We are a young aerial survey company. We need a small battery-powered fixed-wing drone that takes off and lands vertically, so that our first customers can map sites without a runway.

1. Twelve aircraft a year, the first of them with users as soon as possible.
2. Take off and land vertically, cruise on the wing, hold any speed between the two, and turn on the spot.
3. Hover for six minutes with a quarter of the charge left. With the same reserve, cruise for 15 minutes plus one minute of hover for take-off and landing. Cruise at no more than 20 m/s, so that pictures stay sharp.
4. Carry a 0.4 kg instrument under the body on four M3 screws in a 30 mm square. Carry our 360-degree camera (115 g, 26 x 46 x 102 mm, 1/4-20 socket 5.5 mm deep) upright above the body.
5. Weigh no more than 10 kg ready to fly.
6. Stand no more than 2.8 m wide and 0.65 m high when rigged, to fit our trailer. Taken apart, no piece is longer than 1.5 m. One person rigs it with hand tools.
7. Fly in dry weather from grass, gravel and hard standing, through 3 m/s gusts in cruise. Take a level landing at 2 m/s sink without damage on any of these surfaces.
8. Use six-cell high-voltage lithium packs, 22.8 V, which our chargers already serve.
9. Ground crew can cut all power by hand from outside. A radio command stops the propellers in flight.
10. Know its position, airspeed and height over the ground near landing, and report by radio.

The maker has printing in plastics and metal, milling, turning, gear cutting, sheet and tube work, moulding, casting, composite lay-up and circuit board assembly, in house or at regular suppliers.

The designer's answer:

**Design decisions**

1. **Loads from the brief.** The design comes to an estimated 8.8 kg with payload, so it weighs 86 N. A 2 m/s landing brings 0.5 x 8.8 x 2² = 18 J. Hover sets the motors, gusts set the tilt drives and landing sets the gear.

2. **The same four propellers for hover and cruise.** A tail-sitter would stand its 1.28 m fuselage on end, twice the height allowed. A fixed wing with four lift propellers and a pusher could be lighter: the extra motor, controller and propeller weigh some 0.3 kg, as four tilt servos do, and it needs no tilt bearings, plates or gears. But it drags four stopped propellers and their booms through the whole cruise. I tilt the wings instead, a canard ahead and a larger wing behind. Four thrusts control pitch and roll, and opposite tilts turn the aircraft on the spot. The price is four drives on which flight depends.

3. **A half-round channel at each propeller.** A straight tilting wing is simpler. In a channel, the pusher propeller draws air over the curved aerofoil even at low airspeed, which should help between hover and cruise. It also shields the lower half of the disc. A half circle has 57 % more skin than a straight wing of the same width. The gain in lift must be tested. The 345 and 229 mm propellers clear their channels by about 9 mm.

4. **Area and balance.** The span is 2.51 m and the canard's 1.43 m. Together they project about 0.64 m². At a lift coefficient of 0.8 that carries 86 N at 16.6 m/s. The 1.63 kg battery lies well forward, which puts the centre of mass an estimated 305 mm ahead of the wing axis. The canard axis is 700 mm ahead, so the front pair carries 44 % in hover.

5. **Hover power.** Ideal power for these discs is about 1.02 kW. At 50 % overall efficiency the aircraft takes 2,030 W. A 22.8 V, 13 Ah pack holds 296 Wh, and three quarters of that lasts 6.6 minutes. An 11 Ah pack would be 0.25 kg lighter, but last only 5.8 minutes. Full thrust is an estimated 37 N per rear motor and 26 N per front motor, 126 N in all, or 1.46 times the weight.

6. **Tilting against gusts.** Each half-wing turns from -5 to 105 degrees, which leaves 15 degrees past upright for turning and braking. A 3 m/s gust asks an estimated 2.9 N m. The servo gives 5 N m at its peak, and a 20-tooth pinion on a 44-tooth sector makes that 10.4 N m after losses, with 3.6 N m lasting. Driven directly, the servo would hold only 1.7 N m. The 116 degrees between the stops take 255 of the servo's 270 degrees, so a 2.5 to 1 gear would run out of travel. At 5 N m the teeth carry 500 N. In the 6 mm wide 7075 sector that is about 210 MPa.

7. **Wing bending kept out of the shell.** Each half-wing hangs on a 7075 tube, 22 mm at the wing and 18 mm at the canard, with 0.6 mm walls. The tube slides into a sleeve in two sealed 25 x 37 x 7 bearings 45.5 mm apart. In a pull-up at 2.5 times the weight, each rear half-wing lifts about 62 N, 0.62 m from the centre line. That puts 34 N m over the outer bearing, so the inner one takes about 750 N. At the sleeve's mouth the tube sees about 160 MPa. Milled 6061 plates hold the bearings, and ties join the left and right plates into one carrier. Turned rings inside the tubes bear the squeeze of the motor clamps.

8. **Skins without moulds.** Laminated carbon would bring the aircraft to about 6.9 kg. It also needs moulds for 23 different skin pieces before the first aircraft flies, for twelve a year. I sinter the skins in PA12, mostly 0.8 mm thick with printed ribs and sockets, and accept 8.8 kg. The wing's channels are split at the bottom, which keeps every print under 380 mm.

9. **Control surfaces for cruise.** Ailerons and elevators turn 20 degrees each way on 1.5 mm wires. Servo arm and horn are both 24 mm long. The full air pressure of 20 m/s (245 Pa) on the 308 x 47 mm aileron, acting at mid chord, gives 0.085 N m. The servo gives 0.13 N m lasting and 0.4 N m peak.

10. **Landing on springs.** Two bent 3 mm strips of 7075 taper toward their feet, from 27 to 18 mm in front and from 42 to 24 mm behind, so the stress is more even. Polyurethane cords join the feet and stretch as the legs spread. The estimated stroke is 25 to 35 mm at up to 430 MPa. On ground that grips the skids, bows a third narrower would stay elastic only to an estimated 14 J, or 1.8 m/s. These store 14 x 1.5 = 21 J at the same stress, against 0.5 x 10 x 2² = 20 J at the 10 kg allowed. They also push half as hard again, so the floor's frames, keelsons and decks are half as thick again, which keeps their stress the same. Closed boxes in the printed floor carry skid drag to the side walls.

11. **Leads, boards and the stop.** Supply leads run inside the cross tubes to four 60 A speed controllers, which sit in the propellers' inflow. A scoop and tail slots air the fuselage. The power board feeds the motors, and a servo board gives every servo its own fused branch. Battery current passes a 150 A fuse and a plug on the left side, which cuts everything. Bought units are the motors, propellers, servos, controllers, autopilot, radios, pitot probe, rangefinder, satellite receiver and battery.

**Making**

- Skins, battery tray, skid tips and saddles: sintered PA12. Outer skins are painted with glue seats masked.
- Cross tubes, skids, masts and longerons: drawn tube, sawn; cross tubes and skids drilled in jigs.
- Sleeves, ferrules, rings, spacers and ties: turned.
- Bearing plates and tube clamps: milled.
- Sectors and pinions: hobbed, the pinion in C45 steel.
- Gear bows: laser-cut, then bent across the grain.
- Motor plates and horns: laser-cut and drilled.

**Assembly and service**

1. Bond the fore and centre shells, then thread the longerons; set inserts and hard points.
2. Build both tilt carriers on the bench. Slide them into the two open ends and close these with nose and tail.
3. Screw on bows, braces and skids.
4. Fit the battery tray, boards and avionics through the hatches.
5. Build each half-wing on its tube. Slide it into its sleeve, set one M4 screw from below and join its leads inside the fuselage.
6. Strap in the battery, close the hatches, fit the camera and put in the arming plug last.

The outer wings also come off, with two M4 screws each.

**Check against the brief**

1. Twelve a year: no piece needs a mould; the maker's hours for one aircraft a month are still to be worked out. The first one waits for the brakes, a fuse that holds and the efficiency test.
2. Hover, turning on the spot, cruise and the speeds between: to be tested, above all the channels' lift.
3. Six minutes' hover: 6.6 calculated at 8.8 kg, without the brakes; to be tested with them. Cruise: an estimated 22 minutes without hover means 606 W. One minute's hover takes 34 Wh and leaves 18.7 minutes; to be tested. Speed: 16.6 m/s calculated, to be tested.
4. Payload and camera: interfaces met, with four M3 inserts in a 30 mm square and a 1/4-20 stud that enters the 5.5 mm socket by 4.5 mm; their hold in a landing is to be tested.
5. Mass: 8.8 kg estimated against 10 kg, without the brakes; to be weighed with them.
6. Size: met, at 2.51 m wide against 2.8 m, and 0.56 m high against 0.65 m with the wings 5 degrees nose-down. The longest piece is the 1.28 m fuselage, against 1.5 m. Rigging by one person: to be tested.
7. Gusts: 3.6 against 2.9 N m, to be tested. Landing: on ground that grips the skids, the bows store an estimated 21 J against 18 J. Where skids slide, the cords help them. To be tested on both, and the floor and side walls with them. At take-off and landing the front propellers turn only some 145 mm above the ground; what they throw up from grass and gravel is to be tested.
8. Packs: met, with six high-voltage cells at 22.8 V.
9. Stops: the plug meets the first need; the receiver's kill command is to be tested.
10. Sensors and radio: fitted; to be tested.

**Weak spots I don't accept**

- The tilt drives have no brake, so a dead servo frees its half-wing. Each drive needs a brake that a spring closes when its servo fails; landing must be tested with one half-wing held upright, and on the skids at flying speed with one held level. The brake's place on the drive, its release and its hold against the 2.9 N m of a gust have to be worked out. The four may weigh 0.5 kg together: at 9.3 kg the pack gives 6.0 minutes' hover, with nothing to spare. The 50 % efficiency must be measured before release; if it is lower, the pack must grow or the mass fall.
- Full thrust draws 152 A, and up to 165 A as the pack runs down, through a 150 A fuse. If it opens in flight, all four propellers stop. How long it holds 165 A must be worked out, or a larger fuse fitted.

**Weak spots I accept**
- A skid's heel bears only about 150 N.
- Changing the battery means undoing six hatch screws.

The model that follows still lacks the brakes. I release it for building only with them, with a fuse that holds and with the efficiency measured.

design.py (build123d, millimetres) builds the pieces and their assembly, and ends with product, the parts list, where each made piece names the folder of its shop programs. Its other words: bodies: what moves as one, the first standing still; joins: how the copies of a body hold; joints: a tree, each at 0 in the pose drawn; loops: pins that close a linkage; couples: gears, screws, belts and cables; cables: drawn only; order: each copy with the way it comes from, and how far; show: about six seconds of the product at work; yearly: how many are made in a year; spec: the ratings, loads, sizes and flows of such a product; drives: what moves each axis; tools: tool points with their payload; balances: it walks, flies, swims or balances. Part 1 of 4:

FILE: design.py
"""Channel-wing tandem VTOL drone: four half-wings that tilt independently, each with a pusher propeller in its channel.

x runs along the span (+x is the aircraft's left), the nose points to -y, the wing's tilt axis lies at y = 0.
"""

import math
from bisect import bisect
from functools import cache
from itertools import accumulate
from typing import NamedTuple

from build123d import *


class Foil(NamedTuple):
    """A four-digit NACA section, placed about the tilt axis."""
    chord: float
    thickness: float
    lead_y: float
    lead_z: float
    incidence: float


class Motor(NamedTuple):
    bell: float
    height: float
    stator: float
    stack: float
    shaft: float
    stud: float
    holes: tuple  # two spacings, crosswise
    propeller: float
    pitch: float
    hub: tuple  # diameter, height
    watts: float  # its rating
    draw: float  # watts at full thrust


class Surface(NamedTuple):
    """The wing or the canard: its tilt axis, channel, cross tube and motor."""
    y: float
    z: float
    foil: Foil
    root: Foil
    panel: Foil
    fairing: tuple  # (x, section) at the root and inside the fuselage
    hollow: tuple  # from, to, in shares of the chord
    windows: tuple  # lightening holes of the ribs, in shares of the chord
    motor_x: float
    radius: float
    inner_bend: float
    outer_bend: float
    seam_x: float
    tube_d: float
    tube_end: float
    lead_holes: tuple  # (x, diameter, angle aft of the top) where leads leave the tube, each through a grommet
    clamp_x: float
    controller_x: float
    pin: tuple  # (x, angle aft of the top) of the pin that clocks the channel to the tube
    ferrule_bore: float
    seal_d: float
    motor: Motor


# Wing and canard
CAMBER, CAMBER_AT, TRAILING_EDGE = 0.04, 0.4, 1.2
WING = Surface(
    y=0, z=288, foil=Foil(220, 0.2, -123, 3, 3), root=Foil(232, 0.21, -127, 3, 4.5), panel=Foil(198, 0.16, -117, 2.5, 2.5),
    fairing=((83, Foil(236, 0.215, -129, 3, 4.5)), (40, Foil(330, 0.18, -185, 0, 3))), hollow=(0.004, 0.985), windows=(0.12, 0.39, 0.74),
    motor_x=365, radius=189, inner_bend=44, outer_bend=20, seam_x=589, tube_d=22, tube_end=660, lead_holes=((512, 12, 90),), clamp_x=27, seal_d=30,
    controller_x=474, pin=(581, 180), ferrule_bore=12,
    motor=Motor(50, 35, 42, 20, 6, 22, (25, 25), 345, 150, (30, 12), 1200, 900))
CANARD = Surface(
    y=-700, z=198, foil=Foil(140, 0.19, -72, -1.3, 2), root=Foil(140, 0.19, -72, -1.3, 2), panel=Foil(140, 0.19, -72, -1.3, 2),
    fairing=((83, Foil(144, 0.2, -74, -1.3, 2)), (66, Foil(176, 0.22, -88, -2, 2))), hollow=(0.006, 0.98), windows=(0.11, 0.35),
    motor_x=228, radius=123, inner_bend=16, outer_bend=16, seam_x=371, tube_d=18, tube_end=455, lead_holes=((128, 12, 90), (183, 9, 0), (338, 9, 0)), clamp_x=24, seal_d=25,
    controller_x=166, pin=(362, 0), ferrule_bore=10,
    motor=Motor(42, 34, 35, 22, 5, 17, (16, 19), 229, 135, (22, 9), 1000, 830))
ROOT_X, SEAM_GAP, SEAM_RIM = 85, 1.5, 1.5
SEAL_T, SEAL_GRIP, SHIM_T, SEAL_SEAT_D, SEAL_SEAT_X, SEAL_LIP = 2, 0.6, 0.5, 30, (78, 83), 1.5  # a felt washer on a shim, squeezed by a quarter
GROMMET_BORE, GROMMET_RIM, GROMMET_T = {12: 9, 11: 3, 9: 6}, 1.2, 1  # by its hole, which passes the lead's plug
SKIN, NOSE_WALL, RIB, END_RIB, BOND_GAP = 0.8, 1.1, 0.8, 1.4, 0.15
SLIP_GAP, LEAD_IN, FUNNEL, FUNNEL_L = 0.1, 0.5, 1.5, 3  # a funnel catches what is threaded blind
TUBE_WALL, TUBE_START = 0.6, 42
SOCKET_GAP = (105, 165)  # the wing's long inner horn holds the tube at its two ends only
FERRULE_L, FERRULE_GAP, ROOT_SCREW_X, ROOT_SCREW_L, ROOT_FLAT_W, ACCESS_D = 12, 0.1, 60.5, 6, 8, 8.6  # one screw from below holds and clocks each half-wing
LINER_L, LINER_WALL, GLUE_HOLE = 16, 1, 2  # a ring in the tube under each motor clamp bears its squeeze; glue is injected through the wall
PIN_D, PIN_HOLE, CHANNEL_PIN_L, DOWEL_L, DOWEL_X = 3, 3.1, 6, 8, 9  # they clock the channel and the motor to the tube
PEG_L, PEG_PLAY, WINDOW_RIM, MID_WINDOW = 6, (0.3, 0.6, 1), 3.5, 0.57
DRIVE_PIN_D, DRIVE_PIN_L, DRIVE_PIN_AT = 4, 24, 0.235
KINK_X, DIHEDRAL, PANEL_SPAN, CANARD_TIP = 865, 7.8, 324, 19
PANEL_RIBS, INNER_RIB_X, CHANNEL_RIB, WEB_AT = (80, 240), 760, 48, (0.479, 0.481)
SPAR_D, SPAR_WALL, SPAR_Y, SPAR_Z, SPAR_OUT, SPAR_BEND, SPAR_SLOT = 12, 0.5, -69, 4.5, 243, 42, 0.8
SPAR_IN = KINK_X - WING.seam_x + DRIVE_PIN_L / 2 - 1  # it overlaps the cross tube, and ends in the channel
PANEL_SCREW_X, PANEL_SCREW_L, PANEL_SEAT, PANEL_FERRULE_BORE = 640, 5, 9.6, 9  # two locked screws seat on flats of a ferrule, and their heads pin the outer wing
PANEL_TUBE_HOLE, PANEL_HOLE, PANEL_BOSS = 7.2, 7.8, (11, -14)  # round each head; the boss's diameter and its lower face
WINGLET_BEND, WINGLET_TURN, WINGLET_SPAN, WINGLET_CAP = 40, 71.5, 178, 6
WINGLET_ROOT, WINGLET_TIP = Foil(165, 0.1, -95, -2, 0), Foil(58, 0.1, 118, 0, 0)
WINGLET_HOLLOW = (0.015, 4.5, 0.98)  # from this share of the chord, to so far from the trailing edge, over this share of the span
BLADES = 6

# Ailerons and elevators: servo arm, pushrod and horn form a parallelogram
HINGE_AT, FLAP_SPAN, FLAP_X, FLAP_GAP, FLAP_TRAVEL = 0.76, 308, 161, 0.8, 20
HINGE_D, HINGE_L, HINGE_PLAY, FLAP_HOLLOW = 1.5, 321, 0.4, 0.98
ARM_L, PUSHROD_L, PUSHROD_D, PUSHROD_BEND, PUSHROD_OFFSET, PUSHROD_LEG, HORN_T, HORN_HOLE = 24, 55, 2, 3, 4.1, 9, 1.5, 2.1
COLLAR_D, COLLAR_W, COLLAR_GAP, COLLAR_SCREW = 6, 3.5, 0.3, (2, 3)  # DIN 705 A 2
HORN_TAB, HORN_RIB = (3, 14, -0.5), 4.5  # from, to behind the hinge, and its top; the rib that holds it
BAY_W, BAY_FROM, BAY_TO, BAY_T, BAY_SCREWS = 50, -42, 14, 1.2, (-38, 10)
WING_SERVO = dict(length=22.8, width=12.2, ears=32.3, pitch=27.8, up=6.8, down=15.9, shaft=6.1, collar=4, spline=4.8, spline_h=3)
WING_SERVO_X = -14.25  # underside of its ears, from the arm's middle plane

# Motor mounts
CLAMP_W, CLAMP_BACK, CLAMP_SLIT, CLAMP_EAR, CLAMP_CORNER, CLAMP_PLAY, MOTOR_PLATE_T = 6, 2, 1, 3, 0.5, 0.02, 4
PLATE_CORNER, PLATE_NOTCH, PLATE_SCALLOP = 4, 15.5, (6, 5)  # the motor plate's notches: their depth; a scallop's radius and depth
CONTROLLER = (44, 20, 13)  # behind the cross tube, in the air that the propeller draws
CONTROLLER_TIES, SERVO_TIE_X, TIED_LEAD_D, STRIP_W, STRIP_T = (-18, 8), 308, 3, 2.5, 1  # cable ties on the cross tubes

# Fuselage: y, half width, belly, back, chine, and how full the section is above and below the chine
HULL = [(-900, 80, 168, 225, 198, 2, 2.4), (-800, 80, 166, 235, 199, 2.1, 3.8), (-740, 81, 164, 249, 201, 2.2, 4.6), (-660, 81, 162, 267, 206, 2.15, 4.6),
        (-540, 80, 162, 297, 222, 2.1, 4.2), (-400, 80, 162, 323, 248, 2.3, 4), (-250, 80, 164, 335, 274, 2.5, 4.2), (-100, 80, 183, 341, 290, 2.7, 4.2),
        (50, 79, 208, 342, 294, 2.5, 3.8), (200, 63, 240, 338, 297, 2.3, 3), (310, 43, 268, 332, 302, 2.2, 2.4), (378, 36, 280, 329, 305, 2, 2)]
NOSE_Y, TAIL_Y, NOSE_ROUND, TAIL_ROUND, MID_JOINT_Y = HULL[0][0], HULL[-1][0], 150, 70, -350
WALL, LAP_L, LAP_GAP, FRAME_T, FRAME_DEPTH = 0.8, 7, 0.25, 1.2, 7
FORE_FRAMES, CENTRE_FRAMES, TAIL_FRAMES = (-655, -534), (-302, -178, -119, -50), (130, 260)
TRAY_FRAME_Y, FLOOR_T, FLOOR_SIDE = -404, 4.5, 6  # frames that carry the battery and the landing gear
FLOOR_L, KEELSON_X, FLOOR_DECK_T = 98, 29.5, 1.5  # a closed box at each side of a bow's pad takes a drag on the skids to the side wall
WING_FRAME_T = 2  # the ring frame between the rear bow's floor and the wing's carrier
POWDER_HOLE, POWDER_X, POWDER_DROP = 5, 47, 5.5  # runs through each box, under its deck, and empties and drains it
PAYLOAD_AT, PAYLOAD_HOLES, PAYLOAD_BOSS_H, PAYLOAD_RIB = (0, -377, 161.5), 30, 8.5, (1.6, 53, 7)  # four M3 inserts in the belly
KEY, KEY_X, KEY_Z, KEY_BLOCK = (1.8, 5, 4.5), 74.8, 18.7, (10, 8, 8.4)  # a shear key in each side wall, above each tilt axis
LONGERON_D, LONGERON_WALL, LONGERON_X, LONGERON_ENDS = 6, 0.5, 74, ((-660, 200), (-43, 262))
BATTERY_HATCH, AVIONICS_HATCH = (-678, -360, 3), (-332, -56, 2)  # from, to, and screws on each side, whose heads stand out along the shoulder
HATCH_W, HATCH_LEDGE, HATCH_GAP, HATCH_SCREW_X, HATCH_SCREW_IN, HATCH_HOLE, HATCH_GRIP = 100, 6, 0.4, 44, 13, 3.8, 7.5
SCOOP_Y, SCOOP_L, SCOOP_W, SCOOP_TOP = -664, 64, 44, 279
BELLY_COVER, BELLY_COVER_AT, BELLY_SCREWS, BELLY_RIM = (48, 112, 1), (0, -631, 161.5), (40, 104), (4, 2.2)  # over the plugs of the canard's leads
NOSE_SCREW_XS, NOSE_SCREW_Y, NOSE_SCREW_SEAT, SCREW_BOSS = {1: 60, -1: 68}, -704, 0.9, (6, 6)  # two screws on the shoulder (1) and two under the chine hold the nose to the lap
OUTLET_Y, OUTLET_L, OUTLET_W, OUTLET_PITCH = 190, 60, 6, 16
PITOT = (-55, -852, 187)
GPS_Y, GPS_FOOT_Z, GPS_Z, GPS_MAST_D, GPS_D, GPS_H, GPS_BEVEL = -140, 324, 412, 7, 54, 13, 5
GPS_RIB, GPS_LEAD_Y, GPS_LEAD_HOLE = (110, 2, 9), 13, 11  # a cross of ribs under the mast, and the lead's way behind it
CAMERA_Y, CAMERA_FOOT_Z, CAMERA_Z, CAMERA_MAST_D, CAMERA, CAMERA_HEAD_H = 354, 300, 427, 14, (26, 46, 102), 12.4
CAMERA_PANEL, CAMERA_RIBS = (13, 80, 0.8), (4, 7)  # in its front edge; count and pitch
WHIP_Y, WHIP_X, WHIP_SEAT_Z = -316, 8, 161.5
WHIPS = {1: (126, 76), -1: (74, -29)}  # each side's length, and angle from plumb
STUB_AERIAL = (-69, -160, 190)

# Landing gear: y of the bow's top, rake, half width of its top, half track over it, height of its knee, width of the strip at its top and at its feet
FRONT_BOW, REAR_BOW = (-520, 0, 34, 200, 35, 27, 18), (-98, 9, 62, 214, 48, 42, 24)
BOW_T, BOW_R, BOW_TOE, BOW_SCREW_X = 3, 15, 5.8, 14
PAD_W, PAD_T, HARD_POINT = 62, 8, (58, 12, 5)
FLOORS = {FRONT_BOW: (13.5, 42, 6), REAR_BOW: (15, 54, 4.5)}  # over each bow: the floor's depth, its frames' height at the side walls, its keelsons' thickness
SKID_D, SKID_WALL, SKID_AHEAD, SKID_BEHIND = 14, 0.5, 23, 209  # the straight tube, past the two bows
SKID_BEND, SKID_TURN, SKID_NOSE, SKID_HEEL, TIP_ROUND = 36, 50, 43, 29, 2.5  # its upturned tips
TIP_SPIGOT_L, TIP_BORE, TIP_PIN_AT = 16, 10.4, 8  # each is bonded into the tube and pinned
BUSH_D, BUSH_WALL = 6, 0.8  # the bush takes the screw's force past the thin tube
SADDLE_D, SADDLE_T, BRACE_D = 12, 2.5, 6
BRACE_END, BRACE_SOCKET, BRACE_FLATS = (8, 22), 13, (7, 6, 5)  # crimped onto the brace's cord; its flats: across, length, place
BRACE_STRETCH = 2  # the cord is cut so much short, and stands taut
SKID_Z = SKID_D / 2

# Tilt drive, the same for all four: x from the centre line, the servo below the axis
TILT_RANGE, TILT_OVER = (-5, 105), 3
MODULE, PINION_TEETH, SECTOR_TEETH, SECTOR_CUT, BACKLASH, PRESSURE_ANGLE = 1, 20, 44, 17, 0.06, 20
TILT_RATIO, GEAR_CENTRES = SECTOR_TEETH / PINION_TEETH, MODULE * (SECTOR_TEETH + PINION_TEETH) / 2
BEARING_BORE, BEARING_D, BEARING_W, SHOULDER_D = 25, 37, 7, 34  # 6805-2RS
JOURNAL_D, SEAT_D = BEARING_BORE + 0.01, BEARING_D - 0.02  # k5 and N7
PLATE_T, BOSS_H, BOSS_D, LOBE_R, EDGE_BREAK = 4, 8.5, 42, 5, 0.3
INNER_X, OUTER_X = 30.5, 66  # the plates' flat faces, which look at each other
TIE_Y, TIE_Z, EAR_Y, SPACER_D, SPIGOT_D, SPIGOT_L, SPIGOT_SEAT, SPIGOT_PLAY = 26, 16, 36, 7, 5, 1.8, 2, 0.05
SCALLOP_R, TOP_SCALLOP, SIDE_SCALLOP = 8.5, (17, 25), (38.5, 12.5)  # lightening, between the plates' lobes
SLEEVE_X, SLEEVE_END, SLEEVE_BORE, SLEEVE_GAP, FLANGE_D, FLANGE_T, END_PLAY = 18.5, 80.5, 17, 0.1, 28, 2, 0.1
SLEEVE_RELIEF = (21.5, 15)  # a wide mouth, in which the leads turn
CIRCLIP_D, CIRCLIP_T, CIRCLIP_SLOT = 23.9, 1.2, 1.3  # DIN 471, 25 x 1.2
SECTOR_X, SECTOR_W, SECTOR_H, HUB_D, HUB_FLAT, SECTOR_BORE = 49, 6, 17, 30, 14.5, 25.04
LUG_X, LUG_D, LUG_L, LUG_HEAD, LUG_HOLE = 37, 8, 6, 7, 4.1
BUMPER_R, BUMPER_D, BUMPER_H = 24, 9, 9
TILT_SERVO = dict(length=40.4, width=20, ears=54.5, pitch=49.5, across=10, hole=4.2, up=10, down=26.7, shaft=10.1, collar=1.6, spline=5.9, spline_h=3.8, teeth=25)
PINION_W, PINION_SOCKET, PINION_HOLE, PINION_RECESS, SPLINE_ROOT, SPLINE_PLAY = 7, 3.3, 3.2, (12, 2), 5.4, 0.02
BOARD_T, BOARD_HOLE = 1.6, 3.2

# Equipment
VOLTS, AVIONICS_VOLTS = 22.8, 5.5  # the second is set ahead of the diodes
BATTERY, STRAP_W, STRAP_T, STRAP_PITCH = (66, 177, 69), 20, 1.2, 100
BATTERY_PLAY, STOP_TRAVEL = 2, 6  # at each side; each way: packs are sold to 2 more or less in width and 5 in length, and swell
FOAM, FOAM_FITTED, FOAM_X = (50, 8, 5), 3.5, 26  # pads under the battery and at its ends, squeezed by 30 %
TRAY_W, TRAY_WAIST, TRAY_T, BATTERY_TRAY_Z, TRAY_SCREW_X, TRAY_WINDOW = 85, 78, 2, 175, 37.5, (44, 50)
TRAY_WALL, TRAY_LIP_H = 1.2, 8
STOP, STOP_FOOT_T, STOP_SCREW_AT, RACK_W, RACK_PITCH = (52, 22, 14), 3, (13, -11.5), 12, 2  # the front stop slides in slots, and teeth keep its place
TOWER, TOWER_Y, TOWER_LEG, TOWER_BAND, DECK_BOSS = (58, 53, 65), -413, 8, 8, (8, 8)  # the tray's rear stop carries the battery's socket and the fuse
BATTERY_Y = TOWER_Y - FOAM_FITTED - BATTERY[1] / 2  # it keeps the centre of mass ahead of the neutral point
STOP_Y = TOWER_Y - 2 * FOAM_FITTED - BATTERY[1]
POWER_BOARD, POWER_BOARD_AT, POWER_BOARD_SCREWS = (84, 104), (0, -240, 186), (74, 94)
INLET_XS, INLET_Y, INLET_H = {1: 8, -1: -24}, -43, 10  # M6 terminals for the ring lugs of plus and minus
INLET_PINS, INLET_PITCH, INLET_HOLE, WIRE_PITCH, WIRE_HOLE = 5, 2.54, 1.5, 6, 2.15  # the terminals' press-fit pins; the servo board's soldered lead
OUTLET_XS, OUTLET_YS, OUTLET_POLES = {1: 29, -1: 3}, {WING: 20, CANARD: -8}, 7.2  # XT60 for each speed controller
SERVO_OUTLET, LOGIC_OUTLET = (-24, 42), (-35.5, -8)  # XT30 and JST GH
SERVO_BOARD, SERVO_BOARD_AT, SERVO_BOARD_SCREWS = (80, 68), (0, -138, 201), (72, 60)
SERVO_INLET, SERVO_LINK, CHANNEL_XS, TILT_SOCKET_Y, SURFACE_SOCKET_Y = (-24, -29), (0, -28), {WING: 8, CANARD: 24}, 29, 16
AVIONICS_TRAY, BEAM_Z, BEAM, DAMPER_X, DAMPER_H = (85, 138, 2), 232, (162, 1.6, 9), 36, 8
AVIONICS_Y, AVIONICS_Z = (CENTRE_FRAMES[0] + CENTRE_FRAMES[1]) / 2, BEAM_Z + DAMPER_H
AUTOPILOT, RADIO, RECEIVER = ((44, 85, 13), (-18, 6)), ((30, 57, 13), (24, -22)), ((20, 35, 8), (24, 32))  # size, place on the tray
RANGEFINDER, RANGEFINDER_AT, RANGEFINDER_SCREWS, LENS_PITCH = (40, 20, 12), (0, -772, 168), 32, 13
SOCKET, SOCKET_FLANGE, SOCKET_SCREWS, SOCKET_POLES, POWER_PLUG_H = (34, 16, 18), (50, 20, 2.5), 42, 17, 20  # QS10
DECK_Z = BATTERY_TRAY_Z + TOWER[2]
FUSE, FUSE_AT, FUSE_LUGS, FUSE_LUG_T = (58, 16, 16), (0, -376, DECK_Z), (20, 11), 2.5
BATTERY_SOCKET_AT, ARMING_AT = (0, -400, DECK_Z), (81.5, FUSE_AT[1] - SOCKET_POLES / 2, DECK_Z + FUSE[2] / 2)  # its rear pole is in line with the fuse
LEAD_PLUG, PORT_PLUG, LINK_PLUG, PLUG_DEPTH, PLUG_PITCH, PLUG_GRIP = (2.6, 7.8, 14), (4.2, 9, 8), (19, 4.2, 8), 5, 9, 0.04
LANE_X, LANE_Z, FORK_YS, FORK_H, FORK_GAP, LANE_PITCH = 61, 188, (-534, -420), 31, 5, 4.4  # forks that carry the leads past the battery
INSERT_D, INSERT_L, POST_D = 4, 5, 8
CLEAR = {2: 2.4, 2.2: 2.5, 2.9: 3.2, 3: 3.4, 4: 4.5}  # clearance holes
PILOT = {2.2: 1.7, 2.9: 2.3}  # pilot holes of tapping screws

UP = (Align.CENTER, Align.CENTER, Align.MIN)
DOWN = (Align.CENTER, Align.CENTER, Align.MAX)


# ---------------------------------------------------------------- sections and places

def sin(angle):
    return math.sin(math.radians(angle))


def cos(angle):
    return math.cos(math.radians(angle))


def tan(angle):
    return math.tan(math.radians(angle))


def outward(x, y=0, z=0):
    """A place whose z axis points along +x, with its y axis up."""
    return Location(Plane((x, y, z), (0, 1, 0), (1, 0, 0)))


def inward(x, y=0, z=0):
    """A place whose z axis points along -x, with its y axis up."""
    return Location(Plane((x, y, z), (0, -1, 0), (-1, 0, 0)))


def aftward(x, y, z):
    """A place whose z axis points aft."""
    return Location((x, y, z), (-90, 0, 0))


FLIP = Rot(180, 0, 0)


def corners(width, length):
    return [(x * width / 2, y * length / 2) for x in (1, -1) for y in (1, -1)]


def curve(points, tangents=None):
    return Edge.make_spline(points, tangents, parameters=list(range(len(points))), scale=False)


def foil_point(foil, share, side, wall=0):
    """A point of the upper (side 1) or lower (-1) surface or of the mean line (0), or wall inside it."""
    half = 5 * foil.thickness * foil.chord * (0.2969 * share**0.5 - 0.126 * share - 0.3516 * share**2 + 0.2843 * share**3 - 0.1036 * share**4) + share * TRAILING_EDGE / 2
    camber = CAMBER * foil.chord * (1 - ((share - CAMBER_AT) / (CAMBER_AT if share < CAMBER_AT else 1 - CAMBER_AT)) ** 2)
    point = Vector(0, foil.lead_y + share * foil.chord, foil.lead_z + camber + side * half - share * foil.chord * tan(foil.incidence))
    if not wall:
        return point
    along = (foil_point(foil, share + 0.0001, side) - point).normalized()
    return point + Vector(0, along.Z, -along.Y) * (side * wall)


def foil_depth(foil, share):
    return foil_point(foil, share, 1).Z - foil_point(foil, share, -1).Z


def foil_face(foil):
    points = [foil_point(foil, (k / 14) ** 2, math.copysign(1, k)) for k in range(-14, 15)]
    return Face(Wire([curve(points), Edge.make_line(points[-1], points[0])]))


def cell_face(foil, start, end, wall=SKIN):
    """The hollow of a section between two shares of its chord, less half a web at each end; one that begins in the first hundredth has a round nose."""
    in_nose = start < 0.01
    start, end = math.sqrt(start + SKIN / 2 / foil.chord), math.sqrt(end - SKIN / 2 / foil.chord)
    upper, lower = ([foil_point(foil, (start + (end - start) * k / 12) ** 2, side, wall) for k in range(13)] for side in (1, -1))
    front = Edge.make_three_point_arc(lower[0], foil_point(foil, NOSE_WALL / foil.chord, 0), upper[0]) if in_nose else Edge.make_line(lower[0], upper[0])
    return Face(Wire([curve(upper), Edge.make_line(upper[-1], lower[-1]), curve(lower[::-1]), front]))


def blend(first, second, share):
    return Foil(*(a + (b - a) * share for a, b in zip(first, second)))


def lofted(faces):
    return Solid.make_loft([face.outer_wire() for face in faces])


def joined(solids):
    """Lengths of one wing that meet face to face, as one solid."""
    return solids[0].fuse(*solids[1:], glue=True).solid()


def rounded_tip(foil, place, length, section=foil_face):
    """Sections that close a panel's end."""
    faces = []
    for angle in (0, 18, 36, 54, 68, 80):
        chord = foil.chord * (0.45 + 0.55 * cos(angle))
        shrunk = Foil(chord, foil.thickness * foil.chord / chord * cos(angle), foil.lead_y + 0.4 * (foil.chord - chord), 0, foil.incidence)
        shrunk = shrunk._replace(lead_z=foil_point(foil, CAMBER_AT, 0).Z - foil_point(shrunk, CAMBER_AT, 0).Z)
        faces.append(place * Pos(length * sin(angle), 0, 0) * section(shrunk))
    return faces


def hinge_point(foil):
    return foil_point(foil, HINGE_AT, 0)


def servo_bay(foil):
    """y, z and slope of the servo hatch's face: flush with the underside, with the servo's shaft one pushrod from the hinge."""
    hinge = hinge_point(foil)
    front, back = (foil_point(foil, HINGE_AT - (PUSHROD_L + way * BAY_W / 2) / foil.chord, -1) for way in (1, -1))
    along = (back - front).normalized()
    normal, origin = Vector(0, -along.Z, along.Y), (front + back) / 2 - Vector(0, 0, 0.2)
    reach = hinge - origin - normal * (BAY_T + WING_SERVO["width"] / 2)
    origin += along * (reach.dot(along) - math.sqrt(PUSHROD_L**2 - reach.dot(normal) ** 2))
    return origin.Y, origin.Z, math.degrees(math.atan2(along.Z, along.Y))


def panel_place(surface, side=1):
    """The root of the panel that carries the aileron or elevator."""
    return Location((side * KINK_X, 0, 0), (0, -side * DIHEDRAL, 0)) if surface is WING else Pos(side * (surface.seam_x + SEAM_GAP), 0, 0)


def drive_pin(surface):
    """Where the panel is pinned to the channel, and the pin's diameter; at the wing, the spar's end is the pin."""
    return (Vector(0, SPAR_Y, SPAR_Z * cos(DIHEDRAL)), SPAR_D) if surface is WING else (foil_point(surface.foil, DRIVE_PIN_AT, 0), DRIVE_PIN_D)


def radial(x, angle):
    """A place on the cross tube's axis whose z axis points so far aft of the top."""
    return Location((x, 0, 0), (-angle, 0, 0))


# ---------------------------------------------------------------- features that the wing's pieces share

def keep_rib(place, thickness):
    """Leaves a rib standing in the hollow, about that place's y-z plane."""
    with Locations(place):
        Box(thickness, 400, 130, mode=Mode.SUBTRACT)


def keep_socket(surface, start, end):
    """Leaves the cross tube's socket standing, on a keel."""
    with Locations(outward(start)):
        Cylinder(surface.tube_d / 2 + BOND_GAP + 1, end - start, align=UP, mode=Mode.SUBTRACT)
        with Locations((0, -surface.tube_d / 2, 0)):
            Box(surface.tube_d * 0.6, surface.tube_d * 0.5, end - start, align=UP, mode=Mode.SUBTRACT)


def bore(place, point, diameter, start, end, mode=Mode.SUBTRACT):
    """A round hole or boss along that place's x axis."""
    with Locations(place * outward(start, point.Y, point.Z)):
        Cylinder(diameter / 2, end - start, align=UP, mode=mode)


def lead_in(place, point, diameter, x, way, size=LEAD_IN):
    """Chamfers the mouth, at x, of a bore that runs on toward +x (way 1) or -x."""
    with Locations(place * (outward if way > 0 else inward)(x - way * 0.2, point.Y, point.Z)):
        Cone(diameter / 2 + size + 0.2, diameter / 2 - 0.2, size + 0.4, align=UP, mode=Mode.SUBTRACT)


def keep_funnel(point, diameter, start, end):
    """Leaves a collar standing on a rib, wide enough for a funnel."""
    bore(Pos(), point, diameter + 2 * (FUNNEL + SKIN), start, end)


def window_d(foil, share):
    return round(foil_depth(foil, share) - 2 * WINDOW_RIM)


def cut_windows(place, foil, shares, start, end):
    for share in shares:
        bore(place, foil_point(foil, share, 0), window_d(foil, share), start, end)


def add_pegs(place, foil, shares, way):
    """Hollow pegs that enter the next piece's windows; the first one locates it."""
    for share, play in zip(shares, PEG_PLAY):
        point, radius = foil_point(foil, share, 0), (window_d(foil, share) - play) / 2
        with Locations(place * (outward if way > 0 else inward)(way * (PEG_L - EDGE_BREAK), point.Y, point.Z)):
            Cylinder(radius, PEG_L - EDGE_BREAK + RIB / 2, align=DOWN)
            Cone(radius, radius - EDGE_BREAK, EDGE_BREAK, align=UP)
            Cylinder(radius - 1.1, 2 * (PEG_L + 3), mode=Mode.SUBTRACT)


def add_seam_boss(surface, place):
    """A panel butts on this rim, which leaves a groove at the seam, and on a collar round each of the two sockets."""
    rim = cell_face(surface.foil, 0.03, 0.84, SEAM_RIM) - cell_face(surface.foil, 0.045, 0.825, 2 * SEAM_RIM)
    extrude(place * Pos(0.5, 0, 0) * rim, SEAM_GAP + 0.5, dir=(-1, 0, 0))
    for point, diameter in ((Vector(), surface.tube_d), drive_pin(surface)):
        bore(place, point, diameter + 2 * SEAM_RIM, -SEAM_GAP, 0.5, Mode.ADD)


def channel_half(surface, way, section):
    """Trough, horn and stub, from the channel's bottom to its root (way -1) or its seam (way 1)."""
    bend = surface.outer_bend if way > 0 else surface.inner_bend
    turn = math.degrees(math.acos(bend / (surface.radius + bend)))
    crest = surface.motor_x + way * (surface.radius + bend) * sin(turn)
    face = section(surface.foil)
    end = Pos(surface.seam_x, 0, 0) * face if way > 0 else Pos(ROOT_X, 0, 0) * section(surface.root)
    return [Solid.revolve(Pos(surface.motor_x, 0, -surface.radius) * face, turn, Axis((surface.motor_x, 0, 0), (0, -way, 0))),
            Solid.revolve(Pos(crest, 0, 0) * face, turn, Axis((crest, 0, -bend), (0, -way, 0))),
            lofted([Pos(crest, 0, 0) * face, end])]


def channel(surface, ways):
    """A hollow channel, or one half of it, with its ribs and the cross tube's sockets."""
    bottom = Pos(surface.motor_x, 0, -surface.radius)
    ribs = [Location((surface.motor_x, 0, 0), (0, -way * CHANNEL_RIB, 0)) * Pos(0, 0, -surface.radius) for way in ways if surface is WING]
    ends = [(way, surface.seam_x, surface.foil) if way > 0 else (way, ROOT_X, surface.root) for way in ways]
    pinned = [way for way in ways if way > 0 or surface is CANARD]  # the canard's channel fits either side; its spare pin hole takes the glue
    clocking = [radial(surface.motor_x + way * (surface.pin[0] - surface.motor_x), surface.pin[1]) for way in pinned]
    point, pin_d = drive_pin(surface)
    gap = SOCKET_GAP if ways == (-1,) else ()
    with BuildPart() as part:
        add(joined([length for way in ways for length in channel_half(surface, way, foil_face)]))
        with BuildPart(mode=Mode.SUBTRACT):
            add(joined([length for way in ways for length in channel_half(surface, way, lambda foil: cell_face(foil, *surface.hollow))]))
            for rib in ribs:
                keep_rib(rib, RIB)
            keep_rib(bottom, RIB * 2 / len(ways))
            for way, x, foil in ends:
                keep_rib(Pos(x, 0, 0), 2 * END_RIB)
                stops = sorted((x + way, surface.motor_x + way * surface.radius * 0.7, *gap))
                for start, end in zip(stops[::2], stops[1::2]):
                    keep_socket(surface, start, end)
                if way in pinned:
                    bore(Pos(x, 0, 0), point, pin_d + 3.4, -DRIVE_PIN_L / 2 - 1.5, DRIVE_PIN_L / 2 + 1.5)
            if surface is CANARD:
                with Locations(*clocking):
                    Cylinder(PIN_D, surface.tube_d, align=UP, mode=Mode.SUBTRACT)
        bore(Pos(), Vector(), surface.tube_d + 2 * BOND_GAP, 0, KINK_X)
        for way, x, foil in ends:
            cut_windows(Pos(x, 0, 0), foil, surface.windows[::2] if surface is WING and way > 0 else surface.windows, -END_RIB - 0.5, END_RIB + 0.5)
            lead_in(Pos(), Vector(), surface.tube_d + 2 * BOND_GAP, x, -way)
            if surface is CANARD:
                bore(Pos(x, 0, 0), point, pin_d + 2 * BOND_GAP, -DRIVE_PIN_L / 2, DRIVE_PIN_L / 2)
            elif way > 0:
                with BuildSketch(Plane(outward(x, point.Y, point.Z))) as slot:
                    SlotOverall(pin_d + SPAR_SLOT, pin_d + 2 * SLIP_GAP)  # it sets the panel's incidence and nothing else
                extrude(slot.sketch, -DRIVE_PIN_L / 2 - 0.5, mode=Mode.SUBTRACT)
            if way in pinned:
                lead_in(Pos(), point, pin_d + 2 * BOND_GAP, x, -way, 0.8)
        for place in clocking:
            with Locations(place):
                Cylinder(PIN_D / 2 + SLIP_GAP, surface.tube_d, align=UP, mode=Mode.SUBTRACT)
        for rib in ribs:
            cut_windows(rib, surface.foil, (*surface.windows, MID_WINDOW), -2, 2)
        if ways == (-1,):
            add_pegs(bottom, surface.foil, surface.windows, 1)
            lead_in(Pos(), Vector(), surface.tube_d + 2 * BOND_GAP, gap[0], -1, EDGE_BREAK)
        else:
            cut_windows(bottom, surface.foil, surface.windows, -2, 2)
    return part.part


def mirrored(piece):
    with BuildPart() as part:
        mirror(piece, Plane.YZ)
    return part.part


# ---------------------------------------------------------------- wing and canard

@cache
def make_left_inner_wing_channel():
    return channel(WING, (-1,))


def make_right_inner_wing_channel():
    return mirrored(make_left_inner_wing_channel())


@cache
def make_left_outer_wing_channel():
    return channel(WING, (1,))


def make_right_outer_wing_channel():
    return mirrored(make_left_outer_wing_channel())


def make_canard_channel():
    return channel(CANARD, (-1, 1))


@cache
def make_left_inner_wing_panel():
    """The spar brings the outer wing's bending to the two ribs at the cross tube, which are solid between spar and tube."""
    root_x, tube_rib_x, spar, spar_hole = WING.seam_x + SEAM_GAP, WING.tube_end - 3, drive_pin(WING)[0], SPAR_D + 2 * BOND_GAP
    root, kink = Pos(root_x, 0, 0), panel_place(WING)
    with BuildPart() as part:
        loft([root * foil_face(WING.foil), kink * foil_face(WING.panel)])
        with BuildPart(mode=Mode.SUBTRACT):
            for cell in ((WING.hollow[0], WEB_AT[0]), (WEB_AT[1], WING.hollow[1])):
                loft([root * cell_face(WING.foil, *cell), kink * cell_face(WING.panel, *cell)])
            keep_rib(root, 2 * END_RIB)
            keep_rib(Pos(tube_rib_x, 0, 0), END_RIB)
            keep_rib(Pos(INNER_RIB_X, 0, 0), RIB)
            keep_rib(kink, 2 * RIB)
            keep_socket(WING, WING.seam_x, WING.tube_end + 1)
            with Locations((PANEL_SCREW_X, 0, 0)):
                Cylinder(PANEL_BOSS[0] / 2, 3 * WING.tube_d, mode=Mode.SUBTRACT)
            for x in (root_x, tube_rib_x, INNER_RIB_X):
                keep_funnel(spar, spar_hole, x - 0.3, x + FUNNEL_L)
            keep_funnel(spar, spar_hole, KINK_X - 2 * FUNNEL_L, KINK_X + 2)
        add_seam_boss(WING, root)
        with Locations((PANEL_SCREW_X, 0, PANEL_BOSS[1])):
            Cylinder(PANEL_BOSS[0] / 2, 2, align=UP)
            Cylinder(PANEL_HOLE / 2, 2 * WING.tube_d, align=UP, mode=Mode.SUBTRACT)
        bore(Pos(), Vector(), WING.tube_d + 2 * SLIP_GAP, 0, WING.tube_end + 2)
        lead_in(Pos(), Vector(), WING.tube_d + 2 * SLIP_GAP, WING.seam_x, 1)
        cut_windows(root, WING.foil, WING.windows[::2], -2, END_RIB + 0.5)
        for x, windows in ((tube_rib_x, WING.windows[::2]), (INNER_RIB_X, (*WING.windows, MID_WINDOW))):
            cut_windows(Pos(x, 0, 0), blend(WING.foil, WING.panel, (x - root_x) / (KINK_X - root_x)), windows, -2, 2)
        add_pegs(kink, WING.panel, WING.windows[:2], 1)
        cut_windows(kink, WING.panel, (MID_WINDOW, WING.windows[2]), -2, 2)
        bore(Pos(), spar, spar_hole, 0, KINK_X + 2)  # the spar is bonded at the two open ends, and bears in the ribs between
        for x in (root_x, tube_rib_x, INNER_RIB_X):
            lead_in(Pos(), spar, spar_hole, x + FUNNEL_L, -1, FUNNEL)
        lead_in(kink, Vector(0, SPAR_Y, SPAR_Z), spar_hole + 0.2, 0, -1)
    return part.part


def make_right_inner_wing_panel():
    return mirrored(make_left_inner_wing_panel())


def flap_panel(surface):
    """A straight panel with a cove for its aileron or elevator, and a bay for the servo."""
    foil, hinge = surface.panel, hinge_point(surface.panel)
    bay_y, bay_z, slope = servo_bay(foil)
    bay = Location((FLAP_X, bay_y, bay_z), (slope, 0, 0))
    cove = foil_depth(foil, HINGE_AT) / 2 + FLAP_GAP
    windows = (*surface.windows[:2], MID_WINDOW) if surface is WING else surface.windows
    tip, spar, spar_hole = Pos(PANEL_SPAN, 0, 0), Vector(0, SPAR_Y, SPAR_Z), SPAR_D + 2 * BOND_GAP
    with BuildPart() as part:
        straight = Solid.extrude(foil_face(foil), (PANEL_SPAN, 0, 0))
        add(straight if surface is WING else joined([straight, lofted(rounded_tip(foil, tip, CANARD_TIP))]))
        with BuildPart(mode=Mode.SUBTRACT):
            extrude(cell_face(foil, surface.hollow[0], HINGE_AT - (0.55 * cove + 0.7) / foil.chord), PANEL_SPAN, dir=(1, 0, 0))
            bore(Pos(), hinge, 2 * (cove + RIB), -1, PANEL_SPAN + 1)  # the cove's wall
            keep_rib(Pos(), 2 * (RIB if surface is WING else END_RIB))
            for x in PANEL_RIBS:
                keep_rib(Pos(x, 0, 0), RIB)
            keep_rib(tip, 2 * RIB)
            with Locations(bay * Pos((BAY_FROM + BAY_TO) / 2, 0, -3)):
                Box(BAY_TO - BAY_FROM + 4, BAY_W + 4, 5.6, align=UP, mode=Mode.SUBTRACT)  # frame of the servo bay
            with Locations(*[bay * Pos(x, 0, 0) for x in BAY_SCREWS]):
                Cylinder(3, 7.5, align=UP, mode=Mode.SUBTRACT)
            if surface is CANARD:
                keep_socket(surface, -1, surface.tube_end - surface.seam_x)
                bore(Pos(), drive_pin(surface)[0], 2 * DRIVE_PIN_D, -1, DRIVE_PIN_L / 2 + 1)
                loft(rounded_tip(foil, tip, CANARD_TIP - 3, lambda section: cell_face(section, 0.04, 0.88, 1.2))[:4])
            else:
                keep_funnel(spar, spar_hole, -1, 2 * FUNNEL_L)
                for x in PANEL_RIBS:
                    keep_funnel(spar, spar_hole, x - FUNNEL_L, x + 0.3)
        with Locations(outward(FLAP_X, hinge.Y, hinge.Z)):
            Cylinder(cove, FLAP_SPAN + 2 * FLAP_GAP, mode=Mode.SUBTRACT)
            with Locations((-0.55 * cove, 0, 0)):
                Box(80, 60, FLAP_SPAN + 2 * FLAP_GAP, align=(Align.MIN, Align.CENTER, Align.CENTER), mode=Mode.SUBTRACT)
        with Locations(bay * Pos((BAY_FROM + BAY_TO) / 2, 0, BAY_T)):
            Box(BAY_TO - BAY_FROM + 0.6, BAY_W + 0.6, 6, align=DOWN, mode=Mode.SUBTRACT)
            Box(BAY_TO - BAY_FROM - 15, BAY_W - 4, 5, mode=Mode.SUBTRACT)
        with Locations(*[bay * Pos(x, 0, 0) for x in BAY_SCREWS]):
            Cylinder(PILOT[2.2] / 2, 8, align=UP, mode=Mode.SUBTRACT)
        if surface is CANARD:
            add_seam_boss(surface, Pos())
            bore(Pos(), Vector(), surface.tube_d + 2 * BOND_GAP, -2, surface.tube_end - surface.seam_x + 1)
            bore(Pos(), drive_pin(surface)[0], DRIVE_PIN_D + 2 * BOND_GAP, -2, DRIVE_PIN_L / 2 - 0.5)
            for point, diameter in ((Vector(), surface.tube_d), drive_pin(surface)):
                lead_in(Pos(), point, diameter + 2 * BOND_GAP, -SEAM_GAP, 1)
        else:
            bore(Pos(), spar, spar_hole, -1, SPAR_OUT)
            lead_in(Pos(), spar, spar_hole, 0, 1)
            for x in PANEL_RIBS:
                lead_in(Pos(), spar, spar_hole, x - FUNNEL_L, 1, FUNNEL)
        for x in (0, *PANEL_RIBS, PANEL_SPAN):
            cut_windows(Pos(x, 0, 0), foil, windows, -2.5, 2.5 if x < PANEL_SPAN else 0.5)
        bore(Pos(), hinge, HINGE_D + 2 * BOND_GAP, -2, HINGE_L + 1)
        for x in (0, FLAP_X + FLAP_SPAN / 2 + FLAP_GAP):
            lead_in(Pos(), hinge, HINGE_D + 2 * BOND_GAP, x, 1, 0.8)
    return part.part


@cache
def make_left_outer_wing_panel():
    return flap_panel(WING)


def make_right_outer_wing_panel():
    return mirrored(make_left_outer_wing_panel())


@cache
def make_left_canard_panel():
    return flap_panel(CANARD)


def make_right_canard_panel():
    return mirrored(make_left_canard_panel())


@cache
def make_left_winglet():
    def round_bend(share):
        return Pos(0, 0, WINGLET_BEND) * Rot(0, -WINGLET_TURN * share, 0) * Pos(0, 0, -WINGLET_BEND)

    def bend(section):
        return lofted([round_bend(k / 6) * section(blend(WING.panel, WINGLET_ROOT, sin(90 * k / 6) ** 2)) for k in range(7)])

    def blade(section, share):
        return lofted([round_bend(1) * section(WINGLET_ROOT), round_bend(1) * Pos(share * WINGLET_SPAN, 0, 0) * section(blend(WINGLET_ROOT, WINGLET_TIP, share))])

    def hollow(foil):
        return cell_face(foil, WINGLET_HOLLOW[0], 1 - WINGLET_HOLLOW[1] / foil.chord, SKIN + 0.05)

    with BuildPart() as part:
        add(joined([bend(foil_face), blade(foil_face, 1), lofted(rounded_tip(WINGLET_TIP, round_bend(1) * Pos(WINGLET_SPAN, 0, 0), WINGLET_CAP))]))
        with BuildPart(mode=Mode.SUBTRACT):
            add(joined([bend(hollow), blade(hollow, WINGLET_HOLLOW[2])]))
            keep_rib(Pos(), 2 * RIB)
        add_pegs(Pos(), WING.panel, WING.windows[:2], -1)
    return part.part


def make_right_winglet():
    return mirrored(make_left_winglet())


def flap(foil):
    """A hollow control surface with a round nose, about the middle of its hinge."""
    hinge, hole, funnel_x = hinge_point(foil), HINGE_D + HINGE_PLAY, FLAP_SPAN / 2 - FUNNEL_L - LEAD_IN

    def section(wall, end):
        upper, lower = ([foil_point(foil, HINGE_AT + (end - HINGE_AT) * k / 4, side) - hinge - Vector(0, 0, side * wall) for k in range(5)] for side in (1, -1))
        nose = Edge.make_three_point_arc(lower[0], (0, -upper[0].Z, 0), upper[0])
        return Face(Wire([curve(upper), Edge.make_line(upper[-1], lower[-1]), curve(lower[::-1]), nose]))

    with BuildPart() as part:
        extrude(section(0, 1), FLAP_SPAN / 2, dir=(1, 0, 0), both=True)
        with BuildPart(mode=Mode.SUBTRACT):
            extrude(section(SKIN, FLAP_HOLLOW), FLAP_SPAN / 2 - END_RIB, dir=(1, 0, 0), both=True)
            keep_rib(Pos(), HORN_RIB)
            for way in (1, -1):
                keep_funnel(Vector(), hole, *sorted((way * funnel_x, way * FLAP_SPAN)))
        bore(Pos(), Vector(), hole, -FLAP_SPAN, FLAP_SPAN)
        for way in (1, -1):  # the wire comes from either end
            lead_in(Pos(), Vector(), hole, -way * FLAP_SPAN / 2, way)
            lead_in(Pos(), Vector(), hole, -way * HORN_RIB / 2, way, FUNNEL)
            lead_in(Pos(), Vector(), hole, way * funnel_x, way, FUNNEL)
        with Locations(Rot(servo_bay(foil)[2], 0, 0) * Pos(0, (HORN_TAB[0] + HORN_TAB[1]) / 2, HORN_TAB[2])):
            Box(HORN_T + 2 * BOND_GAP, HORN_TAB[1] - HORN_TAB[0] + 2 * BOND_GAP, 20, align=DOWN, mode=Mode.SUBTRACT)
        for start in (-FLAP_SPAN / 2 - 1, FLAP_SPAN / 2 - END_RIB - 1):
            bore(Pos(), foil_point(foil, HINGE_AT + 7 / foil.chord, 0) - hinge, 5, start, start + END_RIB + 2)  # lets the powder out
    return part.part


def make_aileron():
    return flap(WING.panel)


def make_elevator():
    return flap(CANARD.panel)


def make_hinge_wire():
    with BuildPart() as part:
        Cylinder(HINGE_D / 2, HINGE_L, align=UP)
        chamfer(part.edges().filter_by(GeomType.CIRCLE), EDGE_BREAK)
    return part.part


def make_control_horn():
    front, back, top = HORN_TAB
    with BuildPart() as part:
        with BuildSketch() as outline:
            Polygon((front, top), (front, -9), (-6, -ARM_L - 3), (3.5, -ARM_L - 3), (back, -9), (back, top), align=None)
            fillet(outline.vertices().group_by(Axis.Y)[0], 2.5)
            with Locations((0, -ARM_L)):
                Circle(HORN_HOLE / 2, mode=Mode.SUBTRACT)
        extrude(amount=HORN_T)
    return part.part


def make_pushrod():
    end, leg = PUSHROD_L / 2, PUSHROD_OFFSET - PUSHROD_LEG
    with BuildPart() as part:
        with BuildLine():
            FilletPolyline((leg, -end), (PUSHROD_OFFSET, -end), (PUSHROD_OFFSET, end), (leg, end), radius=PUSHROD_BEND)
        with BuildSketch(Plane(outward(leg, -end))):
            Circle(PUSHROD_D / 2)
        sweep()
    return part.part


def wing_servo_place():
    return outward(WING_SERVO_X, 0, BAY_T + WING_SERVO["width"] / 2)


def wing_servo_holes():
    return [WING_SERVO["shaft"] - WING_SERVO["length"] / 2 + way * WING_SERVO["pitch"] / 2 for way in (1, -1)]


def make_servo_hatch():
    with BuildPart() as part:
        with BuildSketch():
            with Locations(((BAY_FROM + BAY_TO) / 2, 0)):
                RectangleRounded(BAY_TO - BAY_FROM, BAY_W, 2)
            SlotOverall(20, HORN_T + 2, rotation=90, mode=Mode.SUBTRACT)  # for the servo's arm
            with Locations(*[(x, 0) for x in BAY_SCREWS]):
                Circle(CLEAR[2.2] / 2, mode=Mode.SUBTRACT)
        extrude(amount=BAY_T)
        with Locations(*[wing_servo_place() * Pos(x, 0, 0) for x in wing_servo_holes()]):
            Box(4.6, WING_SERVO["width"], 7.5, align=DOWN)
            Cylinder(PILOT[2.2] / 2, 8, align=DOWN, mode=Mode.SUBTRACT)
    return part.part


def make_panel_spar():
    with BuildPart() as part:
        with BuildLine():
            FilletPolyline((-SPAR_IN, 0), (0, 0), (SPAR_OUT * cos(DIHEDRAL), SPAR_OUT * sin(DIHEDRAL)), radius=SPAR_BEND)
        with BuildSketch(Plane(outward(-SPAR_IN))):
            Circle(SPAR_D / 2)
            Circle(SPAR_D / 2 - SPAR_WALL, mode=Mode.SUBTRACT)
        sweep()
    return part.part


def clamp_xs(surface):
    return [surface.motor_x + way * surface.clamp_x for way in (1, -1)]


def tube_holes(surface):
    """x, diameter and angle aft of the top. The right wing's tube lies upside down, so that tube has its upright holes in both walls."""
    upright = [(ROOT_SCREW_X, LUG_HOLE, 180), (surface.pin[0], PIN_HOLE, surface.pin[1])]
    if surface is WING:
        upright = [(x, diameter, angle) for x, diameter, _ in (*upright, (PANEL_SCREW_X, PANEL_TUBE_HOLE, 180)) for angle in (0, 180)]
    return [*upright, (surface.motor_x + DOWEL_X, PIN_HOLE, 90), *[(x, GLUE_HOLE, 270) for x in clamp_xs(surface)], *surface.lead_holes]


def cross_tube(surface):
    with BuildPart() as part:
        with BuildSketch(Plane.YZ.offset(TUBE_START)):
            Circle(surface.tube_d / 2)
            Circle(surface.tube_d / 2 - TUBE_WALL, mode=Mode.SUBTRACT)
        extrude(amount=surface.tube_end - TUBE_START)
        chamfer(part.edges().filter_by(GeomType.CIRCLE).group_by(SortBy.RADIUS)[-1], EDGE_BREAK)
        for x, diameter, angle in tube_holes(surface):
            with Locations(radial(x, angle)):
                Cylinder(diameter / 2, surface.tube_d, align=UP, mode=Mode.SUBTRACT)
    return part.part


def make_wing_tube():
    return cross_tube(WING)


def make_left_canard_tube():
    return cross_tube(CANARD)


def make_right_canard_tube():
    return mirrored(cross_tube(CANARD))


def ferrule_d(surface):
    return surface.tube_d - 2 * (TUBE_WALL + FERRULE_GAP)


def bonded_ring(surface, inside, length, edge):
    """It fits the inside of the cross tube, with room for the glue."""
    with BuildPart() as part:
        with BuildSketch():
            Circle(ferrule_d(surface) / 2)
            Circle(inside / 2, mode=Mode.SUBTRACT)
        extrude(amount=length)
        chamfer(part.edges().filter_by(GeomType.CIRCLE), edge)
    return part.part

def ferrule(surface):
    """A ring that is bonded into the cross tube, with its screw in place; the screw ends short of the bore, through which the leads run."""
    with BuildPart() as part:
        add(bonded_ring(surface, surface.ferrule_bore, FERRULE_L, LEAD_IN))
        with Locations(aftward(0, 0, FERRULE_L / 2)):
            Cylinder(4 / 2, surface.tube_d, align=DOWN, mode=Mode.SUBTRACT)  # M4
    return part.part


def make_wing_ferrule():
    return ferrule(WING)


def make_canard_ferrule():
    return ferrule(CANARD)


def make_panel_ferrule():
    """Each screw is tightened on its own flat, metal to metal; the panel's nylon lies round the heads, and nothing clamps it."""
    with BuildPart() as part:
        add(bonded_ring(WING, PANEL_FERRULE_BORE, FERRULE_L, LEAD_IN))
        with Locations(*[Rot(0, 0, angle) * aftward(0, PANEL_SEAT, FERRULE_L / 2) for angle in (0, 180)]):
            Box(WING.tube_d, ROOT_FLAT_W, 2, align=UP, mode=Mode.SUBTRACT)
            Cylinder(4 / 2, PANEL_SEAT, align=DOWN, mode=Mode.SUBTRACT)  # M4
    return part.part


def liner_bore(surface):
    return ferrule_d(surface) - 2 * LINER_WALL


def make_wing_liner():
    return bonded_ring(WING, liner_bore(WING), LINER_L, EDGE_BREAK)


def make_canard_liner():
    return bonded_ring(CANARD, liner_bore(CANARD), LINER_L, EDGE_BREAK)


def root_seal(surface):
    with BuildPart() as part:
        with BuildSketch():
            Circle(surface.seal_d / 2)
            Circle((surface.tube_d - SEAL_GRIP) / 2, mode=Mode.SUBTRACT)
        extrude(amount=SEAL_T)
    return part.part


def make_wing_root_seal():
    return root_seal(WING)


def make_canard_root_seal():
    return root_seal(CANARD)


# ---------------------------------------------------------------- motor mounts

def clamp_screws(surface):
    return corners(2 * surface.clamp_x, surface.tube_d + 2 * CLAMP_EAR)


def motor_screws(motor):
    return [(way * spacing / 2 * cos(angle), way * spacing / 2 * sin(angle)) for spacing, angle in zip(motor.holes, (45, 135)) for way in (1, -1)]


def clamp_outline(surface):
    with BuildSketch() as outline:
        RectangleRounded(surface.tube_d + 4 * CLAMP_EAR, surface.tube_d + 2 * CLAMP_BACK, CLAMP_CORNER)
    return outline.sketch


def tube_clamp(surface):
    """A slit collar: one of the two screws that hold it to the motor plate crosses the slit, and at 1 N m draws it onto the tube and its liner."""
    back, half = surface.tube_d / 2 + CLAMP_BACK, surface.tube_d / 2 + 2 * CLAMP_EAR
    with BuildPart() as part:
        with BuildSketch():
            add(clamp_outline(surface))
            Circle((surface.tube_d + CLAMP_PLAY) / 2, mode=Mode.SUBTRACT)
            Rectangle(half, CLAMP_SLIT, align=(Align.MIN, Align.CENTER), mode=Mode.SUBTRACT)
        extrude(amount=CLAMP_W)
        with Locations(*[aftward(way * (half - CLAMP_EAR), 0, CLAMP_W / 2) for way in (1, -1)]):
            Cylinder(CLEAR[3] / 2, 2 * back, mode=Mode.SUBTRACT)
    return part.part


def make_wing_tube_clamp():
    return tube_clamp(WING)


def make_canard_tube_clamp():
    return tube_clamp(CANARD)


def motor_plate(surface):
    """Four arms reach from the motor to the clamps' screws."""
    length, width = 2 * (surface.clamp_x + PLATE_CORNER), surface.tube_d + 2 * (CLAMP_EAR + PLATE_CORNER)
    with BuildPart() as part:
        with BuildSketch() as outline:
            Rectangle(length, width)
            with GridLocations(length, 0, 2, 1):
                Rectangle(2 * PLATE_NOTCH, surface.tube_d - 4, mode=Mode.SUBTRACT)  # cooling air and leads
            fillet(outline.vertices(), PLATE_CORNER)
            with GridLocations(0, width + 2 * (PLATE_SCALLOP[0] - PLATE_SCALLOP[1]), 1, 2):
                Circle(PLATE_SCALLOP[0], mode=Mode.SUBTRACT)
            Circle(4.5, mode=Mode.SUBTRACT)  # clear of the shaft's end
        extrude(amount=MOTOR_PLATE_T)
        with Locations(*motor_screws(surface.motor)):
            Hole(CLEAR[3] / 2)
        with Locations(*clamp_screws(surface)):
            Hole(3 / 2)  # M3
        with Locations((DOWEL_X, 0)):
            Hole(PIN_D / 2)  # H7
    return part.part


def make_wing_motor_plate():
    return motor_plate(WING)


def make_canard_motor_plate():
    return motor_plate(CANARD)


# ---------------------------------------------------------------- fuselage

def hull_row(y, inset=0):
    """Half width, belly, back, chine and fullness at y, on curves through HULL that never overshoot, closed round at nose and tail."""
    rates = [[(v - u) / (b[0] - a[0]) for u, v in zip(a, b)] for a, b in zip(HULL, HULL[1:])]
    slopes = [rates[0], *([2 * p * q / (p + q) if p * q > 0 else 0 for p, q in zip(a, b)] for a, b in zip(rates, rates[1:])), rates[-1]]
    k = min(max(bisect([row[0] for row in HULL], y) - 1, 0), len(HULL) - 2)
    h = HULL[k + 1][0] - HULL[k][0]
    t = (y - HULL[k][0]) / h
    _, half, belly, back, chine, *full = [(1 + 2 * t) * (1 - t) ** 2 * a + t * (1 - t) ** 2 * h * p + t * t * (3 - 2 * t) * b + t * t * (t - 1) * h * q
                                          for a, b, p, q in zip(HULL[k], HULL[k + 1], slopes[k], slopes[k + 1])]
    past = max((NOSE_Y + NOSE_ROUND - y) / (NOSE_ROUND - 2.5 * inset), (y - TAIL_Y + TAIL_ROUND) / (TAIL_ROUND - 2.5 * inset), 0)
    closing = math.sqrt(1 - past * past)
    return (half - inset) * closing, chine + (belly + inset - chine) * closing, chine + (back - inset - chine) * closing, chine, *full


def hull_face(y, inset=0):
    half, belly, back, chine, *full = hull_row(y, inset)
    edges = []
    for height, power in zip((back - chine, belly - chine), full):
        fine = [Vector(half * math.copysign(abs(cos(a)) ** (2 / power), cos(a)), y, chine + height * round(sin(a), 9) ** (2 / power)) for a in range(181)]
        run = [0, *accumulate((b - a).length for a, b in zip(fine, fine[1:]))]
        spots = [(bisect(run, s := run[-1] * k / 14) - 1, s) for k in range(1, 14)]
        points = [fine[0], *(fine[i] + (fine[i + 1] - fine[i]) * ((s - run[i]) / (run[i + 1] - run[i])) for i, s in spots), fine[-1]]
        edges.append(curve(points, [Vector(0, 0, way * math.copysign(run[-1] / 14, height)) for way in (1, -1)]))
    return Face(Wire(edges))


@cache
def hull(start, end, inset=0):
    """A length of the fuselage's outside, or of the room inset within it, which runs past an open end."""
    past = 1 if inset else 0
    if start == NOSE_Y:
        ys = [end + past - (end + past - start - 2.5 * inset) * sin(87 * k / 17) for k in range(18)]
    elif end == TAIL_Y:
        ys = [start - past + (end - 2.5 * inset - start + past) * sin(88 * k / 17) for k in range(18)]
    else:
        ys = [start - past + (end - start + 2 * past) * k / 7 for k in range(8)]
    return lofted([hull_face(y, inset) for y in ys])


def skin_z(x, y, way):
    """Of the back (way 1) or the belly (-1)."""
    half, belly, back, chine, above, below = hull_row(y)
    crown, full = (back, above) if way > 0 else (belly, below)
    return chine + (crown - chine) * (1 - (abs(x) / half) ** full) ** (1 / full)


def back_z(x, y):
    return skin_z(x, y, 1)


def across(y, thickness, width=220):
    """A slab across the fuselage, from y aft."""
    return Solid.make_box(width, thickness, 300, Plane((-width / 2, y, 100)))


def over_hatch(hatch, grow, drop):
    """All that lies over a hatch's outline, from drop below the fuselage's back."""
    reach, faces = HATCH_W / 2 + 9, []
    for k in range(7):
        y = hatch[0] - 9 + (hatch[1] - hatch[0] + 18) * k / 6
        points = [Vector(reach * j / 4, y, back_z(reach * j / 4, y) - drop) for j in range(-4, 5)]
        rim = [points[-1], Vector(reach, y, 380), Vector(-reach, y, 380), points[0]]
        faces.append(Face(Wire([curve(points), *(Edge.make_line(a, b) for a, b in zip(rim, rim[1:]))])))
    with BuildPart() as part:
        loft(faces)
        with BuildSketch(Plane.XY.offset(150)):
            with Locations((0, sum(hatch[:2]) / 2)):
                RectangleRounded(HATCH_W + 2 * grow, hatch[1] - hatch[0] + 2 * grow, 10 + grow)
        extrude(amount=220, mode=Mode.INTERSECT)
    return part.part


def hatch_seats(hatch):
    start, end, count = hatch
    ys = [start + HATCH_SCREW_IN + (end - start - 2 * HATCH_SCREW_IN) * k / (count - 1) for k in range(count)]
    return [(x, y, round(back_z(x, y) - 7)) for x in (HATCH_SCREW_X, -HATCH_SCREW_X) for y in ys]


def hatch_brackets(hatch):
    return [Solid.make_box(POST_D + 9, POST_D, 30, Plane((x - POST_D / 2 - 9 * (x < 0), y - POST_D / 2, z - INSERT_L - 1))) for x, y, z in hatch_seats(hatch)]


def keep_hatch_rim(hatch):
    add([over_hatch(hatch, 3, WALL + 2), *hatch_brackets(hatch)], mode=Mode.SUBTRACT)


def cut_hatch(hatch):
    add(over_hatch(hatch, -HATCH_LEDGE, 16).cut(*hatch_brackets(hatch)), mode=Mode.SUBTRACT)
    add(over_hatch(hatch, 0, WALL + 0.7), mode=Mode.SUBTRACT)
    with Locations(*hatch_seats(hatch)):
        Box(POST_D + 1.4, POST_D + 1.4, 30, align=UP, mode=Mode.SUBTRACT)
        Cylinder(INSERT_D / 2, INSERT_L + 2, align=DOWN, mode=Mode.SUBTRACT)


def longeron_place(side):
    (y0, z0), (y1, z1) = LONGERON_ENDS
    return Location(Plane((side * LONGERON_X, y0, z0), (1, 0, 0), (0, y1 - y0, z1 - z0)))


LONGERON_L, EYE_L = round(math.dist(*LONGERON_ENDS)), 3


def eye_mouths(y):
    """On the longerons, behind the frame at y."""
    (y0, _), (y1, _) = LONGERON_ENDS
    return [longeron_place(side) * Pos(0, 0, (y - y0) / (y1 - y0) * LONGERON_L + EYE_L - 0.7) for side in (1, -1)]


def keep_frames(ys, thickness=FRAME_T):
    """Leaves ring frames standing, with an eye for each longeron."""
    for y in ys:
        add(across(y, thickness).cut(Solid.extrude(Pos(0, -1, 0) * hull_face(y, FRAME_DEPTH), (0, thickness + 2, 0))), mode=Mode.SUBTRACT)
        if LONGERON_ENDS[0][0] < y < LONGERON_ENDS[1][0]:
            with Locations(*eye_mouths(y)):
                Box(13, 11, EYE_L, align=DOWN, mode=Mode.SUBTRACT)
